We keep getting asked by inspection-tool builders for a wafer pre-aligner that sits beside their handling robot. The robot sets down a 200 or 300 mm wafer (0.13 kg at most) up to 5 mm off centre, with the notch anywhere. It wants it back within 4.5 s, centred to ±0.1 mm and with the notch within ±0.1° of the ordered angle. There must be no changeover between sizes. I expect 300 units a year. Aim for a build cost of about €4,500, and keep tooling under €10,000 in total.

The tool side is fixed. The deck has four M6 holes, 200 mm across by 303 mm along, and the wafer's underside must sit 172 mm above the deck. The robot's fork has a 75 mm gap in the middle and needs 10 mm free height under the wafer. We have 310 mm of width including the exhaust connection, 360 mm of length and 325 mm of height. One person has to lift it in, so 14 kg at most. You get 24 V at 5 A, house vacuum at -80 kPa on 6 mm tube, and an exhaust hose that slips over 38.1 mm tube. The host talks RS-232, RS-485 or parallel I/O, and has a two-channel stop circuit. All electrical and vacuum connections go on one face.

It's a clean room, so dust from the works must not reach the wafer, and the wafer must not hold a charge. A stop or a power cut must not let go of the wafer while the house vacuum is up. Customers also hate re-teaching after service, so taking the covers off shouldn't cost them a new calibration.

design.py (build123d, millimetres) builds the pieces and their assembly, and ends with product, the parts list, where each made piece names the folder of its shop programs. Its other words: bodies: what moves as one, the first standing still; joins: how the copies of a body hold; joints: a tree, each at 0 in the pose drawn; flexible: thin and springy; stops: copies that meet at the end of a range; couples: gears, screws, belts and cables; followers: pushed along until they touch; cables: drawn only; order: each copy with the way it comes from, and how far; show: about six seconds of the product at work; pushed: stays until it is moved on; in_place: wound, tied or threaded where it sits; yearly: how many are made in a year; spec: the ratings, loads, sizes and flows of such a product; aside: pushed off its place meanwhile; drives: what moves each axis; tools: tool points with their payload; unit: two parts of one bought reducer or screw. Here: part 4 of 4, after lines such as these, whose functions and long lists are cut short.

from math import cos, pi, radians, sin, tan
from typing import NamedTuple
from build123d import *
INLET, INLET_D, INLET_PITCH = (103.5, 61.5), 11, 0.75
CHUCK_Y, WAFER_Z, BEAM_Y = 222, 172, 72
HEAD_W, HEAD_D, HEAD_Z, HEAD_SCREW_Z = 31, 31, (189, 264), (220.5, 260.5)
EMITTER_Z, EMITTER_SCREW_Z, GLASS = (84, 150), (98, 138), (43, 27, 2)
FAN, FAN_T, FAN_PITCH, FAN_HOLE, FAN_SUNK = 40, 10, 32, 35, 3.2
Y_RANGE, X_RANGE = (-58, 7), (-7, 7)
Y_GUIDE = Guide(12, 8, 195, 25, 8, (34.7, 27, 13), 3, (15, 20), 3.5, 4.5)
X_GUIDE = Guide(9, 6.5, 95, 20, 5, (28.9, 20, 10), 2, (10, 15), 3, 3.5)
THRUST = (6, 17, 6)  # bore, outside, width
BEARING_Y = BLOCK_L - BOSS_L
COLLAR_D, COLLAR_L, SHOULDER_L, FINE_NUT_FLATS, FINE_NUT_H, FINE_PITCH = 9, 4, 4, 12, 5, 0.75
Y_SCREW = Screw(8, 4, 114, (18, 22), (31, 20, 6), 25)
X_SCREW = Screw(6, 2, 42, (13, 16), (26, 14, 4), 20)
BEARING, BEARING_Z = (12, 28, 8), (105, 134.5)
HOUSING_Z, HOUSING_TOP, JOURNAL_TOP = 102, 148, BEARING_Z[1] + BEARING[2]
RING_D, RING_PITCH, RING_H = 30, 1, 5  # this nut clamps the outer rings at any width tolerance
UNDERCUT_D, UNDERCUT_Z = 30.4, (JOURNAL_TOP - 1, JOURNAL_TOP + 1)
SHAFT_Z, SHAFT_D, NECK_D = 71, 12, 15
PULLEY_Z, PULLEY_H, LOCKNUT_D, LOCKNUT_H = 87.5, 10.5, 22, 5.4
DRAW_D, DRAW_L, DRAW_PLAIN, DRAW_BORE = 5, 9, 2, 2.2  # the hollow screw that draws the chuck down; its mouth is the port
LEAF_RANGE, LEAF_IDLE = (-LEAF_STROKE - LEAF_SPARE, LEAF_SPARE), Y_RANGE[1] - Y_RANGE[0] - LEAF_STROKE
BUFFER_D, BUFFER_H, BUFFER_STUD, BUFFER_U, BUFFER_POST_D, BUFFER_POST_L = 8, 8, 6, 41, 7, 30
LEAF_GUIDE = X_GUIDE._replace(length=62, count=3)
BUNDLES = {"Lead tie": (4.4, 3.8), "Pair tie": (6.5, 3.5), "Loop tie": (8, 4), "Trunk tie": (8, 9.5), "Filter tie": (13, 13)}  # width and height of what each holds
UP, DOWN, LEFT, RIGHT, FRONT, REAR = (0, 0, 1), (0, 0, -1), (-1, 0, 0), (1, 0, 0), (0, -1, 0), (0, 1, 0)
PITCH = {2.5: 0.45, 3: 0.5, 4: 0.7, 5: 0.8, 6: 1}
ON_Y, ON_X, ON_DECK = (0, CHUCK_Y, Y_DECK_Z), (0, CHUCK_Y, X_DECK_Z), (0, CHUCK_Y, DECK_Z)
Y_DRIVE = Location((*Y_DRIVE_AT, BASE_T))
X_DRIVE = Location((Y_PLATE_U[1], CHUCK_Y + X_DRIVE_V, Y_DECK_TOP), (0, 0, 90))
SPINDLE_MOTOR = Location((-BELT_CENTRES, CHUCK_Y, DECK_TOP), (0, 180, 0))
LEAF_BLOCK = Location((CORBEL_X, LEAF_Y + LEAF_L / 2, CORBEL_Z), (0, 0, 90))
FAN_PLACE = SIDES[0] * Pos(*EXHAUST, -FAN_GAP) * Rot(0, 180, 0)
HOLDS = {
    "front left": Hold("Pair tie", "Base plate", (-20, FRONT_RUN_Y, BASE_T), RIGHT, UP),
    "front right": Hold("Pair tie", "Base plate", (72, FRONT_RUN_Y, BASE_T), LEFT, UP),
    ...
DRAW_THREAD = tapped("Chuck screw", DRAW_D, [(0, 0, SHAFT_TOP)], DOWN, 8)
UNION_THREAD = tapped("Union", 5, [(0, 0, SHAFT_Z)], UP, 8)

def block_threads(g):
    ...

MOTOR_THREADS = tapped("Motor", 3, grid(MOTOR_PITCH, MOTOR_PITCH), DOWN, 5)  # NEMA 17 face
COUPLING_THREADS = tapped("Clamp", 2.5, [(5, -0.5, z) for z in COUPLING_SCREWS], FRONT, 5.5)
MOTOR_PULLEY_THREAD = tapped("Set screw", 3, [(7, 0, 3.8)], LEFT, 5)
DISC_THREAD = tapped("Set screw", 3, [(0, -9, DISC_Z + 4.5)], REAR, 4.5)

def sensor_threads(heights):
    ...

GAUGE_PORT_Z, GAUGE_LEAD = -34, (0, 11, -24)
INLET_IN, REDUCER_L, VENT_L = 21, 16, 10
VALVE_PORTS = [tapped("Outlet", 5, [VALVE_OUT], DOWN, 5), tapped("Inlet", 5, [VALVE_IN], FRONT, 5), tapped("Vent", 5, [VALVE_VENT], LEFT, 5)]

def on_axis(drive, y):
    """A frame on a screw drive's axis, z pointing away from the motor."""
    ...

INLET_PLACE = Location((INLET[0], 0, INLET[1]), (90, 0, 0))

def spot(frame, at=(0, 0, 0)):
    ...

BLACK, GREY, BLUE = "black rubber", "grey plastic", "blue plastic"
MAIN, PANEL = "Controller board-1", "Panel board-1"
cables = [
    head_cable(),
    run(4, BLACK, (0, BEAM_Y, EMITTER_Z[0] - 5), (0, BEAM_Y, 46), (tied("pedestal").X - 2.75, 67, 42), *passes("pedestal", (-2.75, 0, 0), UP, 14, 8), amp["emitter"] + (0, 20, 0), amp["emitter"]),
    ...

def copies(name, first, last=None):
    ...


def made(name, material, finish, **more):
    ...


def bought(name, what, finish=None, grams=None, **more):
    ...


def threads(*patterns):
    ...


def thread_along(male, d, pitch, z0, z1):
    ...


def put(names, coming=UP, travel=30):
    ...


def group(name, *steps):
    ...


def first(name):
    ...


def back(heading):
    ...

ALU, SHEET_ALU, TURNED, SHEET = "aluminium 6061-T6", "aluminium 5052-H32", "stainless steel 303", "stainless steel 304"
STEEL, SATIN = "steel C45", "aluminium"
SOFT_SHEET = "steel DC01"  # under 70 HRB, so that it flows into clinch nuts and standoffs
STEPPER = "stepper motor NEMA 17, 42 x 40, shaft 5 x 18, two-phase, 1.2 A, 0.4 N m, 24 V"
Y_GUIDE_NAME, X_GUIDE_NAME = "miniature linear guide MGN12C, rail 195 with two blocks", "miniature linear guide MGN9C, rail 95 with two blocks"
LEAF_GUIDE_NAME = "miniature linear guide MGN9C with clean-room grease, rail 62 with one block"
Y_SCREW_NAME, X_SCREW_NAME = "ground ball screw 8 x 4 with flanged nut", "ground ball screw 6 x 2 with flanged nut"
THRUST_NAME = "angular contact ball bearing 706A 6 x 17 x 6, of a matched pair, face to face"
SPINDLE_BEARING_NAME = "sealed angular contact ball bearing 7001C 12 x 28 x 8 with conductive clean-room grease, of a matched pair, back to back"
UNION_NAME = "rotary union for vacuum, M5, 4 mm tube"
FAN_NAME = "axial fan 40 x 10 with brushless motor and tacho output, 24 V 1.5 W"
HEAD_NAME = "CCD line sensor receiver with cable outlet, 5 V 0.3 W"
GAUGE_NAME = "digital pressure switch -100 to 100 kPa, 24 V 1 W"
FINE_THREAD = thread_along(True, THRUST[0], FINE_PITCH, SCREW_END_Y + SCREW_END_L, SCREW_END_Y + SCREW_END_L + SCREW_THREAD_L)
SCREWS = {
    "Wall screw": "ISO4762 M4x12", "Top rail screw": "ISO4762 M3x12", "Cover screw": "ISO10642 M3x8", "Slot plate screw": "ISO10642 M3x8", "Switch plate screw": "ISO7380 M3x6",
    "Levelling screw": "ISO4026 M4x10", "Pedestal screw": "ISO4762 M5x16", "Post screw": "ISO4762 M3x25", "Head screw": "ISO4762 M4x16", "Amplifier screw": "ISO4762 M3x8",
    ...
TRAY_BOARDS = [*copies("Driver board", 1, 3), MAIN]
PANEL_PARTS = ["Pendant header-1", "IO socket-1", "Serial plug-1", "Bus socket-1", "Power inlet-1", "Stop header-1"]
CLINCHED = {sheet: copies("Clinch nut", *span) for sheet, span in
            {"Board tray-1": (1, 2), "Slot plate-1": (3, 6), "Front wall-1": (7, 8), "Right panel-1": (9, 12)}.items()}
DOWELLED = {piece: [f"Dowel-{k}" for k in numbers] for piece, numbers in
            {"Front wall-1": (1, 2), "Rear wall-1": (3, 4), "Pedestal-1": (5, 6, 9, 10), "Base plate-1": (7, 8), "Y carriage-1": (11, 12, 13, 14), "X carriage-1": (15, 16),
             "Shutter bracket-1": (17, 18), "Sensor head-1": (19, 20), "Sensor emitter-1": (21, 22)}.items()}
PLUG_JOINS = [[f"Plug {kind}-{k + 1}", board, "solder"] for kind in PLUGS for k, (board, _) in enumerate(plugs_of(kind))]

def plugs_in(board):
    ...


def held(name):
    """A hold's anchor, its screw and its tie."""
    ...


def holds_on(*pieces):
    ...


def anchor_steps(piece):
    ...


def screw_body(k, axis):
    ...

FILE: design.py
def drive_steps(k, axis, out):
    """A screw drive is built on the bench; out is the way from its motor to its nut."""
    return [
        group(f"{axis} screw", first([f"{axis} ball screw-1", f"{axis} ball nut-1"]), put(f"{axis} nut bracket-1", back(out), 130)),
        group(f"{axis} drive", first(f"Drive block-{k}"),
              *[put([f"Screw bearing inner-{n}", f"Screw bearing outer-{n}"], back(out), 60) for n in (2 * k, 2 * k - 1)],
              put(f"Bearing retainer-{k}", UP, 40), put(copies("Retainer screw", 4 * k - 3, 4 * k), out, 24), put(f"@{axis} screw", out, 35),
              put(f"Screw collar-{k}", back(out), 45), put(f"Screw locknut-{k}", back(out), 42), put(f"Coupling-{k}", back(out), 38),
              put([f"Motor-{k}", f"Motor rotor-{k}"], back(out)), put(copies("Motor screw", 4 * k - 3, 4 * k), out, 14), put(copies("Coupling screw", 2 * k - 1, 2 * k), UP, 15))]


def slide_steps(k, axis, screws, covered, shifts):
    """Rails with their blocks, sensors and bumpers. The blocks are pushed aside for the screws under them."""
    late = [name for n, name in enumerate(screws) if n % (len(screws) // 2) in covered]
    return [*[put([f"{axis} rail-{n}", *copies(f"{axis} block", 2 * n - 1, 2 * n)]) for n in (1, 2)], put([name for name in screws if name not in late], UP, 15),
            {**put(late, UP, 15), "aside": {f"{axis} block-{n + 1}": shifts[n % 2] for n in range(4)}},
            put(copies("Photo sensor", 3 * k - 2, 3 * k)), put(copies("Sensor screw", 6 * k - 5, 6 * k), UP, 15),
            put(copies("Bumper", 2 * k - 1, 2 * k)), put(copies("Bumper screw", 2 * k - 1, 2 * k))]


product = {
    "name": "Wafer pre-aligner",
    "yearly": 300,
    "pieces": {
        **made("Base plate", ALU, SATIN), **made("Front wall", ALU, SATIN), **made("Rear wall", ALU, SATIN), **made("Top rail", ALU, SATIN),
        **made("Right top rail", ALU, SATIN), **made("Fan bracket", ALU, SATIN),
        **made("Top cover", SHEET_ALU, SATIN), **made("Right panel", SHEET_ALU, SATIN), **made("Left panel", SHEET_ALU, SATIN),
        **made("Slot plate", SHEET_ALU, SATIN), **made("Switch plate", SHEET_ALU, SATIN), **made("Shutter", ALU, SATIN),
        **made("Rear shutter", ALU, SATIN), **made("Shutter bracket", ALU, SATIN), **made("Shutter post", TURNED, "stainless steel"),
        **made("Pedestal", ALU, SATIN), **made("Sensor post", ALU, SATIN),
        **made("Exhaust flange", SHEET, "stainless steel"), **made("Exhaust stub", SHEET, "polished stainless steel"), **made("Exhaust spout", SHEET, "polished stainless steel"),
        **made("Y carriage", ALU, SATIN), **made("X carriage", ALU, "nickel"), **made("Drive block", STEEL, "nickel"), **made("Bearing retainer", STEEL, "nickel"),
        **made("Screw collar", TURNED, "stainless steel"), **made("Tail block", STEEL, "nickel"), **made("Y nut bracket", ALU, SATIN), **made("X nut bracket", ALU, SATIN),
        **made("Flag", SHEET, "stainless steel"), **made("Pillar", TURNED, "stainless steel"), **made("Spindle deck", ALU, "nickel"),
        # Housing, deck and X carriage are plated, not anodised, so that they conduct. The housing's bearing bore is masked and stays bare
        **made("Spindle housing", ALU, "nickel", threads=thread_along(False, RING_D, RING_PITCH, UNDERCUT_Z[1], HOUSING_TOP)),
        **made("Ring nut", TURNED, "stainless steel", threads=thread_along(True, RING_D, RING_PITCH, 0, RING_H)),
        **made("Union fork", SHEET, "stainless steel"), **made("Spindle shaft", TURNED, "stainless steel", threads=threads(UNION_THREAD, DRAW_THREAD)),
        **made("Inner spacer", TURNED, "stainless steel"), **made("Outer spacer", TURNED, "stainless steel"), **made("Pulley spacer", TURNED, "stainless steel"),
        **made("Reader spacer", TURNED, "stainless steel"), **made("Chuck screw", TURNED, "blackened steel", threads=thread_along(True, DRAW_D, PITCH[DRAW_D], -DRAW_L, -DRAW_PLAIN)),
        # The chuck's coat is conductive PTFE and its seat is bare, so that the wafer's charge drains through shaft and bearings
        **made("Chuck", ALU, "#34343a plastic"),
        **made("Board tray", SOFT_SHEET, "nickel"), **made("Cable mast", SOFT_SHEET, "nickel"), **made("Cable clamp", "acetal (POM)", "white plastic"),
        **made("Panel board", "FR4", "green plastic"), **made("Controller board", "FR4", "green plastic"), **made("Driver board", "FR4", "green plastic"),
        **{name: {"bought": what, "finish": "stainless steel"} for name, what in SCREWS.items()},
        **bought("Y rail", Y_GUIDE_NAME, "steel", 127), **bought("Y block", Y_GUIDE_NAME, "steel", 34, threads=threads(block_threads(Y_GUIDE))),
        **bought("X rail", X_GUIDE_NAME, "steel", 36), **bought("X block", X_GUIDE_NAME, "steel", 16, threads=threads(block_threads(X_GUIDE))),
        **bought("Shutter rail", LEAF_GUIDE_NAME, "steel", 24), **bought("Shutter block", LEAF_GUIDE_NAME, "steel", 16, threads=threads(block_threads(LEAF_GUIDE))),
        **bought("Shutter buffer", "urethane stopper 8 x 8 with M3 stud", "orange plastic", 1, threads=thread_along(True, 3, PITCH[3], -BUFFER_STUD, 0)),
        **bought("Y ball screw", Y_SCREW_NAME, "steel", 55, threads=FINE_THREAD), **bought("Y ball nut", Y_SCREW_NAME, "steel", 55),
        **bought("X ball screw", X_SCREW_NAME, "steel", 17, threads=FINE_THREAD), **bought("X ball nut", X_SCREW_NAME, "steel", 22),
        **bought("Motor", STEPPER, "black paint", 250, threads=threads(MOTOR_THREADS)), **bought("Motor rotor", STEPPER, "steel", 60),
        **bought("Coupling", "slit clamp coupling 16 x 20, bores 5 and 5", "aluminium", 9, threads=threads(COUPLING_THREADS)),
        **bought("Screw bearing inner", THRUST_NAME, "steel", 2), **bought("Screw bearing outer", THRUST_NAME, "steel", 4),
        **bought("Tail bearing inner", "BEARING 696"), **bought("Tail bearing outer", "BEARING 696"),
        **bought("Spindle bearing inner", SPINDLE_BEARING_NAME, "steel", 7), **bought("Spindle bearing outer", SPINDLE_BEARING_NAME, "steel", 14),
        **bought("Screw locknut", "support unit locknut M6 x 0.75, 12 across flats, with its locking screw", "blackened steel", 4, threads=thread_along(False, THRUST[0], FINE_PITCH, 0, FINE_NUT_H)),
        **bought("Spindle locknut", "self-locking bearing nut M12 x 1, 22 x 5.4", "stainless steel", 9, threads=thread_along(False, SHAFT_D, 1, 0, LOCKNUT_H)),
        **bought("Spindle pulley", "timing pulley 2GT, 80 teeth, bore 12 with keyway", "aluminium", 45),
        **bought("Motor pulley", "timing pulley 2GT, 20 teeth, bore 5", "aluminium", 5, threads=threads(MOTOR_PULLEY_THREAD)),
        **bought("Belt", "timing belt 220-2GT-6", BLACK, 2, material="rubber"), **bought("Pulley key", "parallel key DIN 6885 A 4 x 4 x 8", "steel", 1),
        **bought("Code disc", "code disc 50.8 with hub, 2500 lines and index, bore 10", "steel", 12, threads=threads(DISC_THREAD)),
        **bought("Encoder reader", "optical encoder module with line driver, 5 V 0.3 W", "black plastic", 8),
        **bought("Union body", UNION_NAME, "nickel", 12), **bought("Union rotor", UNION_NAME, "stainless steel", 4, threads=thread_along(True, 5, PITCH[5], SHAFT_Z, SHAFT_Z + 4.5)),
        **bought("Chuck seal", "ORING 10x1.5", BLACK, material="rubber FKM"),
        **bought("Photo sensor", "slot photo sensor, L type, 6 mm gap, 5 to 24 V 15 mA", "black plastic", 3),
        **bought("Bumper", "urethane stopper 14 x 18 on a 10 mm steel sleeve", "orange plastic", 8),
        **bought("Sensor head", HEAD_NAME, "#23282b paint", 140, threads=threads(sensor_threads(HEAD_SCREW_Z))), **bought("Head plug", HEAD_NAME, "#4a4a4c plastic", 5),
        **bought("Sensor emitter", "parallel-beam laser emitter, class 1, 5 V 0.3 W", "#23282b paint", 130, threads=threads(sensor_threads(EMITTER_SCREW_Z))),
        **bought("Sensor window", "optical window 43 x 27 x 2, anti-reflection coated", "clear", 6, material="glass"), **bought("Sensor amplifier", "line sensor amplifier, 24 V 4 W", "grey plastic", 150),
        **bought("Tie mount", "self-adhesive cable tie mount 13 x 15", "white plastic", 1, material="ABS"), **bought("Cable tie", "cable tie 3.4 mm", "white plastic", 0.3, material="PA6", flexible=True),
        **bought("Tie anchor", "screw-on cable tie anchor 8 x 16 for M3", "white plastic", 0.5, material="PA6"),
        **{name: {"bought": "cable tie 2.5 mm", "finish": "white plastic", "grams": 0.2, "material": "PA6", "flexible": True} for name in BUNDLES},
        **bought("Fan gasket", "self-adhesive foam ring 35 x 41 x 2", BLACK, 0.2, material="foam"),
        **bought("Grommet", "split grommet 7 x 9 x 10 for a 5.5 mm cable", BLACK, 0.5, material="rubber EPDM"),
        **bought("Fan frame", FAN_NAME, "black plastic", 12), **bought("Fan rotor", FAN_NAME, "black plastic", 5),
        **bought("Pendant header", "latch header MIL-C-83503, 26 ways, long latches", "#a9abad plastic", 9),
        **bought("IO socket", "half-pitch MDR socket, 50 ways, upright, with board locks", "nickel", 14, inside="black plastic"),
        **bought("Serial plug", "D-sub plug DE-9, upright, with jack posts and board locks", "nickel", 8, inside="black plastic"),
        **bought("Bus socket", "half-pitch MDR socket, 14 ways, upright, with board locks", "nickel", 7, inside="black plastic"),
        **bought("Power inlet", "keyed power header, 4 ways, 24 V 10 A", "black plastic", 4),
        **bought("Stop header", "latch header MIL-C-83503, 10 ways, short latches", "#b9b6a6 plastic", 4),
        **bought("Earth lug", "crimp ring terminal M3 for 0.75 mm2", "nickel", 0.5, material="copper"),
        **bought("Plug PH2", "JST PH header and plug, 2 ways, 2 A", "white plastic", 0.3), **bought("Plug PH3", "JST PH header and plug, 3 ways, 2 A", "white plastic", 0.4),
        **bought("Plug PH4", "JST PH header and plug, 4 ways, 2 A", "white plastic", 0.5), **bought("Plug PH6", "JST PH header and plug, 6 ways, 2 A", "white plastic", 0.8),
        **bought("Plug PH8", "JST PH header and plug, 8 ways, 2 A", "white plastic", 1), **bought("Plug PH9", "JST PH header and plug, 9 ways, 2 A", "white plastic", 1.1),
        **bought("Plug XH3", "JST XH header and plug, 3 ways, 3 A", "white plastic", 0.8),
        **bought("Plug XH4", "JST XH header and plug, 4 ways, 3 A", "white plastic", 1), **bought("Plug PHD30", "JST PHD header and plug, 30 ways, 3 A", "white plastic", 3),
        **bought("Vacuum inlet", "bulkhead push-in union for 6 mm tube, M11 x 0.75", "nickel", 14, threads=thread_along(True, INLET_D, INLET_PITCH, -INLET_IN, 0)),
        **bought("Inlet nut", "bulkhead nut M11 x 0.75, 14 across flats", "nickel", 2, threads=thread_along(False, INLET_D, INLET_PITCH, 0, 4)),
        **bought("Tube reducer", "plug-in reducer, 6 mm stem, 4 mm tube", "white plastic", 2), **bought("Vacuum filter", "in-line vacuum filter 10 micron, push-in for 4 mm tube", "clear", 6),
        **bought("Vent filter", "clean vent filter 0.2 micron, M5", "stainless steel", 3, threads=thread_along(True, 5, PITCH[5], -3.5, 0)),
        **bought("Vacuum valve", "3-port solenoid valve for vacuum, normally open, M5, 24 V 4 W", "#d8d6cc paint", 80, threads=threads(*VALVE_PORTS)),
        **bought("Vacuum tee", "push-in run tee M5, 4 mm tube", "white plastic", 6, threads=thread_along(True, 5, PITCH[5], -3.5, 0)),
        **bought("Tube elbow", "push-in swivel elbow M5, 4 mm tube", "white plastic", 4, threads=thread_along(True, 5, PITCH[5], -3.5, 0)),
        **bought("Tube fitting", "push-in connector M5, 4 mm tube", "nickel", 3, threads=thread_along(True, 5, PITCH[5], -3.5, 0)),
        **bought("Pressure switch", GAUGE_NAME, "#5a5a9c plastic", 40, threads=thread_along(False, 5, PITCH[5], GAUGE_PORT_Z, GAUGE_PORT_Z + 6)),
        **bought("Switch bezel", "panel bezel for a 30 mm pressure switch", "#4b4e55 plastic", 3, material="acetal (POM)"), **bought("Switch lid", "front cover for a 30 mm pressure switch", "clear", 3, material="PC"),
        **bought("Switch holder", "panel clip for a 30 mm pressure switch", "black plastic", 3, material="acetal (POM)")},
    "bodies": {
        "frame": ["Base plate-1"],
        "Y carriage": ["Y carriage-1", *copies("Y block", 1, 4), *copies("Carriage screw", 1, 16), "Y ball nut-1", "Y nut bracket-1", *copies("Y nut screw", 1, 2), *copies("Y bracket screw", 1, 2),
                       "Flag-1", *copies("Flag screw", 1, 2), *copies("X rail", 1, 2), *copies("Rail screw", 17, 26), *copies("Photo sensor", 4, 6), *copies("Sensor screw", 7, 12),
                       *copies("Bumper", 3, 4), *copies("Bumper screw", 3, 4), "Drive block-2", "Motor-2", *copies("Motor screw", 5, 8), *copies("Screw bearing outer", 3, 4), "Bearing retainer-2",
                       *copies("Retainer screw", 5, 8), *copies("Drive screw", 5, 8), *DOWELLED["Y carriage-1"], "Cable mast-1", *copies("Mast screw", 1, 2),
                       "Bridge screw-1", "Cable clamp-1", *copies("Clamp screw", 1, 2), *holds_on("Cable mast")],
        "X carriage": ["X carriage-1", *copies("X block", 1, 4), *copies("Carriage screw", 17, 32), "X ball nut-1", "X nut bracket-1", *copies("X nut screw", 1, 2), *copies("X bracket screw", 1, 2),
                       "Flag-2", *copies("Flag screw", 3, 4), "Earth lug-3", "Earth screw-2", *copies("Pillar", 1, 4), *copies("Pillar screw", 1, 8), "Spindle deck-1", "Spindle housing-1", *copies("Housing screw", 1, 4),
                       *copies("Spindle bearing outer", 1, 2), "Outer spacer-1", "Ring nut-1", "Shutter-1", *copies("Shutter screw", 1, 4),
                       "Shutter post-1", "Shutter post screw-1", "Shutter buffer-1", *DOWELLED["X carriage-1"], *holds_on("X carriage", "Spindle deck"),
                       "Motor-3", *copies("Motor screw", 9, 12), "Belt-1", "Encoder reader-1", *copies("Reader spacer", 1, 2), *copies("Reader screw", 1, 2),
                       *copies("Reader spacer screw", 1, 2), "Union body-1", "Union fork-1", *copies("Fork screw", 1, 2)],
        "spindle": ["Spindle shaft-1", "Chuck-1", "Chuck seal-1", "Chuck pin-1", "Chuck screw-1", "Disc screw-1", *copies("Spindle bearing inner", 1, 2), "Inner spacer-1", "Pulley spacer-1",
                    "Spindle pulley-1", "Pulley key-1", "Spindle locknut-1", "Code disc-1", "Union rotor-1"],
        "Y screw": [*screw_body(1, "Y"), "Tail bearing inner-1", "Tail clip-1"],
        "X screw": screw_body(2, "X"),
        "spindle rotor": ["Motor rotor-3", "Motor pulley-1", "Set screw-1"],
        "rear shutter": ["Rear shutter-1", "Shutter block-1", *copies("Shutter block screw", 1, 4)],
        "fan rotor": ["Fan rotor-1"]},
    "joins": [
        # Each pair of dowels is pressed into one piece, and meets a hole and a slot in the other.
        # A dowel is m6 in a hole reamed H7: a light drive fit, which only has to keep it in place
        *[[name, piece, "press"] for piece, names in DOWELLED.items() for name in names], ["Chuck pin-1", "Spindle shaft-1", "press"],
        *[[name, "Board tray-1", "press"] for name in copies("Standoff", 1, 16)],
        *[[name, sheet, "press"] for sheet, names in CLINCHED.items() for name in names],
        *[[name, "Board tray-1", "press"] for name in copies("Tray nut", 1, 2)],
        ["Exhaust stub-1", "Exhaust flange-1", "weld"], ["Exhaust spout-1", "Exhaust stub-1", "weld"],  # TIG
        ["Coupling-1", "Motor rotor-1", "clamp"], ["Coupling-1", "Y ball screw-1", "clamp"], ["Coupling-2", "Motor rotor-2", "clamp"], ["Coupling-2", "X ball screw-1", "clamp"],
        ["Sensor window-1", "Top cover-1", "glue"], ["Tie mount-1", "Sensor post-1", "glue"], ["Grommet-1", "Sensor post-1", "glue"],
        ["Fan gasket-1", "Right panel-1", "glue"],
        ["Cable tie-1", "Tie mount-1", "tie"], *[[tie, anchor, "tie"] for anchor, _, tie in map(held, HOLDS)], ["Filter tie-1", "Vacuum filter-1", "tie"],
        ["Vacuum inlet-1", "Tube reducer-1", "press"],  # a collet grips the stem, and lets go by its collar
        ["Switch holder-1", "Pressure switch-1", "clamp"], ["Switch bezel-1", "Pressure switch-1", "snap"], ["Switch lid-1", "Switch bezel-1", "snap"],
        *[[name, PANEL, "solder"] for name in PANEL_PARTS], *PLUG_JOINS],
    "joints": [
        {"name": "Y", "type": "slide", "on": "frame", "moves": "Y carriage", "at": list(ON_Y), "axis": list(REAR), "range": list(Y_RANGE)},
        {"name": "X", "type": "slide", "on": "Y carriage", "moves": "X carriage", "at": list(ON_X), "axis": list(RIGHT), "range": list(X_RANGE)},
        {"name": "theta", "type": "hinge", "on": "X carriage", "moves": "spindle", "at": [0, CHUCK_Y, sum(BEARING_Z) / 2], "axis": list(UP)},
        {"name": "Y screw", "type": "hinge", "on": "frame", "moves": "Y screw", "at": list(spot(on_axis(Y_DRIVE, BEARING_Y))), "axis": list(REAR)},
        {"name": "X screw", "type": "hinge", "on": "Y carriage", "moves": "X screw", "at": list(spot(on_axis(X_DRIVE, BEARING_Y))), "axis": list(RIGHT)},
        {"name": "spindle rotor", "type": "hinge", "on": "X carriage", "moves": "spindle rotor", "at": list(spot(SPINDLE_MOTOR)), "axis": list(UP)},
        {"name": "rear shutter", "type": "slide", "on": "frame", "moves": "rear shutter", "at": list(spot(LEAF_BLOCK)), "axis": list(REAR), "range": list(LEAF_RANGE)},
        {"name": "fan", "type": "hinge", "on": "frame", "moves": "fan rotor", "at": list(spot(FAN_PLACE, (0, 0, FAN_T / 2))), "axis": list(RIGHT)}],
    "stops": [{"joint": joint, "at": at, "between": [f"{joint} carriage-1", f"Bumper-{k + 1}"]} for k, (joint, at) in enumerate([("Y", y) for y in Y_RANGE] + [("X", x) for x in X_RANGE])]
    + [{"joint": "rear shutter", "at": at, "between": ["Rear shutter-1", end]} for at, end in zip(LEAF_RANGE, ("Shutter bracket-1", "Rear wall-1"))],
    "followers": [{"joint": "rear shutter", "between": ["Rear shutter-1", "Shutter buffer-1"], "pushed": True}],  # the block's seals hold it until the buffer meets a finger
    "couples": [
        {"follows": "Y screw", "drive": "Y", "ratio": -360 / Y_SCREW.lead, "between": ["Y ball screw-1", "Y ball nut-1"], "unit": True},
        {"follows": "X screw", "drive": "X", "ratio": -360 / X_SCREW.lead, "between": ["X ball screw-1", "X ball nut-1"], "unit": True},
        {"follows": "spindle rotor", "drive": "theta", "between": ["Motor pulley-1", "Spindle pulley-1"], "belt": "Belt-1"}],
    # On its driver a motor starts with 0.28 N m; at top speed Y's gives 0.067, X's 0.14 and the spindle's 0.24 N m.
    "drives": [
        {"joint": "Y", "by": ["Motor-1", "Motor rotor-1"], "rated": 80, "peak": 380, "speed": 100},
        {"joint": "X", "by": ["Motor-2", "Motor rotor-2"], "rated": 350, "peak": 780, "speed": 30},
        {"joint": "theta", "by": ["Motor-3", "Motor rotor-3"], "rated": 0.85, "peak": 1.05, "speed": 360},
        {"joint": "fan", "by": ["Fan frame-1", "Fan rotor-1"], "rated": 0.001, "peak": 0.002, "speed": 36000}],
    "tools": [{"on": "Chuck-1", "at": [0, CHUCK_Y, WAFER_Z], "payload_kg": 0.13}],
    "cables": cables,
    "order": [
        first("Base plate-1"), put(DOWELLED["Base plate-1"], UP, 10), put(copies("Levelling screw", 1, 8), UP, 12), *anchor_steps("Base plate"),
        group("pedestal", first("Pedestal-1"), put(DOWELLED["Pedestal-1"][:2], DOWN, 10), put(DOWELLED["Pedestal-1"][2:], REAR, 20), *anchor_steps("Pedestal")),
        put("@pedestal"), put(copies("Pedestal screw", 1, 2), DOWN, 25),
        *slide_steps(1, "Y", copies("Rail screw", 1, 16), (2, 3, 6, 7), [[0, -50, 0]] * 2), put("Y carriage-1"), put(copies("Carriage screw", 1, 16), UP, 15), put(DOWELLED["Y carriage-1"], UP, 10),
        put("Flag-1"), put(copies("Flag screw", 1, 2), UP, 12),
        group("emitter", first("Sensor emitter-1"), put(DOWELLED["Sensor emitter-1"], FRONT, 10)),
        group("post", first("Sensor post-1"), put("@emitter", REAR), put(copies("Head screw", 3, 4), FRONT, 25)),
        put("@post", REAR), put(copies("Post screw", 1, 4), REAR), put("Grommet-1", REAR, 15),
        *drive_steps(1, "Y", REAR), put("@Y drive", UP, 60), put(copies("Drive screw", 1, 4), UP, 45), put(copies("Y bracket screw", 1, 2)), put(copies("Y nut screw", 1, 2), REAR, 15),
        group("tail", first("Tail block-1"), put(["Tail bearing inner-1", "Tail bearing outer-1"], REAR, 10)),
        put("@tail", REAR, 20), put(copies("Drive screw", 9, 10), UP, 40), put("Tail clip-1", LEFT, 12),
        *slide_steps(2, "X", copies("Rail screw", 17, 26), (1, 2, 3), [[-22, 0, 0], [22, 0, 0]]),
        group("X carriage", first("X carriage-1"), put(DOWELLED["X carriage-1"], UP, 10), put(copies("Pillar", 1, 4), UP, 10), put(copies("Pillar screw", 1, 4), DOWN, 20), *anchor_steps("X carriage")),
        put("@X carriage"), put(copies("Carriage screw", 17, 32), UP, 15), put("Flag-2"), put(copies("Flag screw", 3, 4), UP, 12), put("Union fork-1"), put(copies("Fork screw", 1, 2), UP, 15),
        put("Earth lug-3"), put("Earth screw-2", UP, 12),
        *drive_steps(2, "X", LEFT), put("@X drive", UP, 75), put(copies("Drive screw", 5, 8), UP, 45), put(copies("X bracket screw", 1, 2)), put(copies("X nut screw", 1, 2), LEFT, 15),
        group("mast", first("Cable mast-1"), *anchor_steps("Cable mast")), put("@mast", UP, 90), put([*copies("Mast screw", 1, 2), "Bridge screw-1"], UP, 15),
        group("belt", first("Motor pulley-1"), {"put": ["Belt-1"], "path": [[-20, 0, 0], [0, 0, -20]]}),
        group("reader", first("Encoder reader-1"), put(copies("Reader spacer", 1, 2)), put(copies("Reader screw", 1, 2), DOWN, 20)),
        group("shaft", first("Spindle shaft-1"), put("Chuck pin-1", UP, 10)),
        group("spindle", first("Spindle deck-1"), *anchor_steps("Spindle deck"), put("Spindle housing-1", UP, 15), put(copies("Housing screw", 1, 4), UP, 45),
              put("Shutter post-1", UP, 10), put("Shutter post screw-1", DOWN, 20), put("Shutter buffer-1", UP, 10),
              put(["Spindle bearing inner-1", "Spindle bearing outer-1"], UP, 50), put("Outer spacer-1", UP, 40), put("Inner spacer-1", UP, 40),
              put(["Spindle bearing inner-2", "Spindle bearing outer-2"], UP, 20), put("Ring nut-1", UP, 10), put("Shutter-1"), put(copies("Shutter screw", 1, 4), UP, 15),
              put("@shaft", UP, 90), put("Pulley spacer-1", DOWN, 40), put("Pulley key-1", FRONT, 10), put("Spindle pulley-1", DOWN), put("Spindle locknut-1", DOWN, 20),
              put(["Motor-3", "Motor rotor-3"]), put(copies("Motor screw", 9, 12), DOWN, 20), put("@belt", DOWN), put("Set screw-1", LEFT, 8),
              put("Code disc-1", DOWN, 15), put("Disc screw-1", FRONT, 8), put(["Union body-1", "Union rotor-1"], DOWN, 10),
              put("@reader", RIGHT, 30), put(copies("Reader spacer screw", 1, 2), UP, 45)),
        put("@spindle", UP, 70), put(copies("Pillar screw", 5, 8), UP, 50), put("Chuck seal-1", UP, 8),
        *[group(board, first(board), put(plugs_in(board), RIGHT, 10)) for board in TRAY_BOARDS],
        group("tray", first("Board tray-1"), put(copies("Standoff", 1, 16), LEFT, 12), put(CLINCHED["Board tray-1"], LEFT, 5),
              put(copies("Tray nut", 1, 2), FRONT, 5), *[put("@" + board, RIGHT) for board in TRAY_BOARDS], put(copies("Board screw", 1, 16), RIGHT, 15)),
        put("@tray", UP, 150), put(copies("Tray screw", 1, 2), UP, 15),
        group("valve", first("Vacuum valve-1"), put("Vacuum tee-1", UP, 10), put("Tube elbow-1", REAR, 10), put("Vent filter-1", RIGHT, 8)), put("@valve", RIGHT), put(copies("Valve screw", 1, 2), RIGHT),
        group("panel board", first(PANEL), put(PANEL_PARTS, FRONT, 10), put(plugs_in(PANEL), REAR, 10)),
        group("front", first("Front wall-1"), put(DOWELLED["Front wall-1"], DOWN, 10), put(CLINCHED["Front wall-1"], REAR, 12), put("@panel board", REAR, 35), put("Earth lug-1", REAR, 12), put(copies("Board screw", 17, 22), REAR, 12),
              put("Sensor amplifier-1", REAR, 15), put(copies("Amplifier screw", 1, 2), REAR, 40),
              put("Vacuum inlet-1", FRONT), put("Inlet nut-1", REAR, 15), put("Tube reducer-1", REAR, 15), put("Switch plate-1", FRONT, 10), put(copies("Switch plate screw", 1, 2), FRONT, 10)),
        group("leaf", first("Shutter bracket-1"), put(DOWELLED["Shutter bracket-1"], REAR, 10), put(["Shutter rail-1", "Shutter block-1"]),
              *[{**put([f"Shutter rail screw-{k}" for k in screws], UP, 15), "aside": {"Shutter block-1": [0, shift, 0]}} for screws, shift in (((1, 3), -13), ((2,), 4))],
              put("Rear shutter-1"), put(copies("Shutter block screw", 1, 4), UP, 12)),
        group("rear", first("Rear wall-1"), put(DOWELLED["Rear wall-1"], DOWN, 10), put("@leaf", FRONT, 10), put("Shutter bracket screw-1", REAR, 20)),
        put("@front", UP, 160), put("@rear", UP, 160), put(copies("Wall screw", 1, 6), DOWN, 20), put(copies("Tray ear screw", 1, 2), REAR, 20), put("Earth lug-2"), put("Earth screw-1", UP, 12),
        put("Cable clamp-1", UP, 12), put(copies("Clamp screw", 1, 2), UP, 15), put("Cable clamp-2", DOWN, 12), put(copies("Roof screw", 1, 2), UP, 15), put(copies("Roof nut", 1, 2), DOWN, 8),
        group("right rail", first("Right top rail-1"), *anchor_steps("Right top rail")), group("fan bracket", first("Fan bracket-1"), *anchor_steps("Fan bracket")),
        put("Top rail-1"), put("@right rail"), put(copies("Top rail screw", 1, 4), FRONT, 20), put(copies("Top rail screw", 5, 8), REAR, 20),
        put("@fan bracket", UP, 70), put(copies("Fan bracket screw", 1, 2), RIGHT, 15), put("Vacuum filter-1", UP, 20), {"put": [held(name)[2] for name in HOLDS], "in_place": "tied"},
        put(["Fan frame-1", "Fan rotor-1"], RIGHT, 15), put(copies("Fan screw", 1, 2), RIGHT, 15),
        group("slot plate", first("Slot plate-1"), put(CLINCHED["Slot plate-1"], DOWN, 5)),
        group("cover", first("Top cover-1"), put("@slot plate", DOWN, 10), put(copies("Slot plate screw", 1, 4), UP, 12), put("Sensor window-1", DOWN, 10),
              put("Pressure switch-1", UP, 40), put("Switch holder-1", DOWN, 35), put("Switch bezel-1", UP, 10), put("Switch lid-1", UP, 10), put("Tube fitting-1", DOWN, 10)),
        put("@cover", UP, 165), put(copies("Cover screw", 1, 4), UP, 12),
        group("head", first(["Sensor head-1", "Head plug-1"]), put(DOWELLED["Sensor head-1"], FRONT, 10)), put("@head", REAR),
        put(copies("Head screw", 1, 2), FRONT, 25), put("Tie mount-1", RIGHT, 10), {"put": ["Cable tie-1"], "in_place": "tied"},
        put("Chuck-1", UP, 15), put("Chuck screw-1", UP, 15),
        group("elbow", first("Exhaust stub-1"), put("Exhaust spout-1", REAR, 45), put("Exhaust flange-1", LEFT, 10)),
        group("right side", first("Right panel-1"), put(CLINCHED["Right panel-1"], LEFT, 5), put("Fan gasket-1", LEFT, 5), put("@elbow", RIGHT, 10),
              put(copies("Flange screw", 1, 2), RIGHT, 12), *[{"put": [f"Flange screw-{k}"], "path": [[10.4, 0, 0], [0, 0, side * 15]]} for k, side in ((3, -1), (4, 1))]),
        put("@right side", RIGHT), put(copies("Cover screw", 5, 8), RIGHT, 12), put("Left panel-1", LEFT), put(copies("Cover screw", 9, 12), LEFT, 12)],
    "show": [
        {"move": {"Y": -50, "fan": 1080}, "seconds": 1}, {"move": {"theta": 360, "fan": 2700}, "seconds": 1.5, "steady": True}, {"move": {"theta": 250, "fan": 3560}, "seconds": 0.8},
        {"move": {"X": 5, "Y": -54, "fan": 4320}, "seconds": 0.7}, {"move": {"X": -5, "Y": -46, "fan": 5180}, "seconds": 0.8}, {"move": {"X": 0, "Y": 0, "theta": 0, "fan": 6480}, "seconds": 1.2}],
    "spec": {"grams": 12000, "volts": 24, "watts": 120, "mates": [["Motor-1", "NEMA 17"]],
             "flows": [{"of": "air", "bar": -0.8, "in": [0, CHUCK_Y, WAFER_Z - 1.5], "out": list(spot(INLET_PLACE, (0, 0, 9))), "bore": 2}]},
}
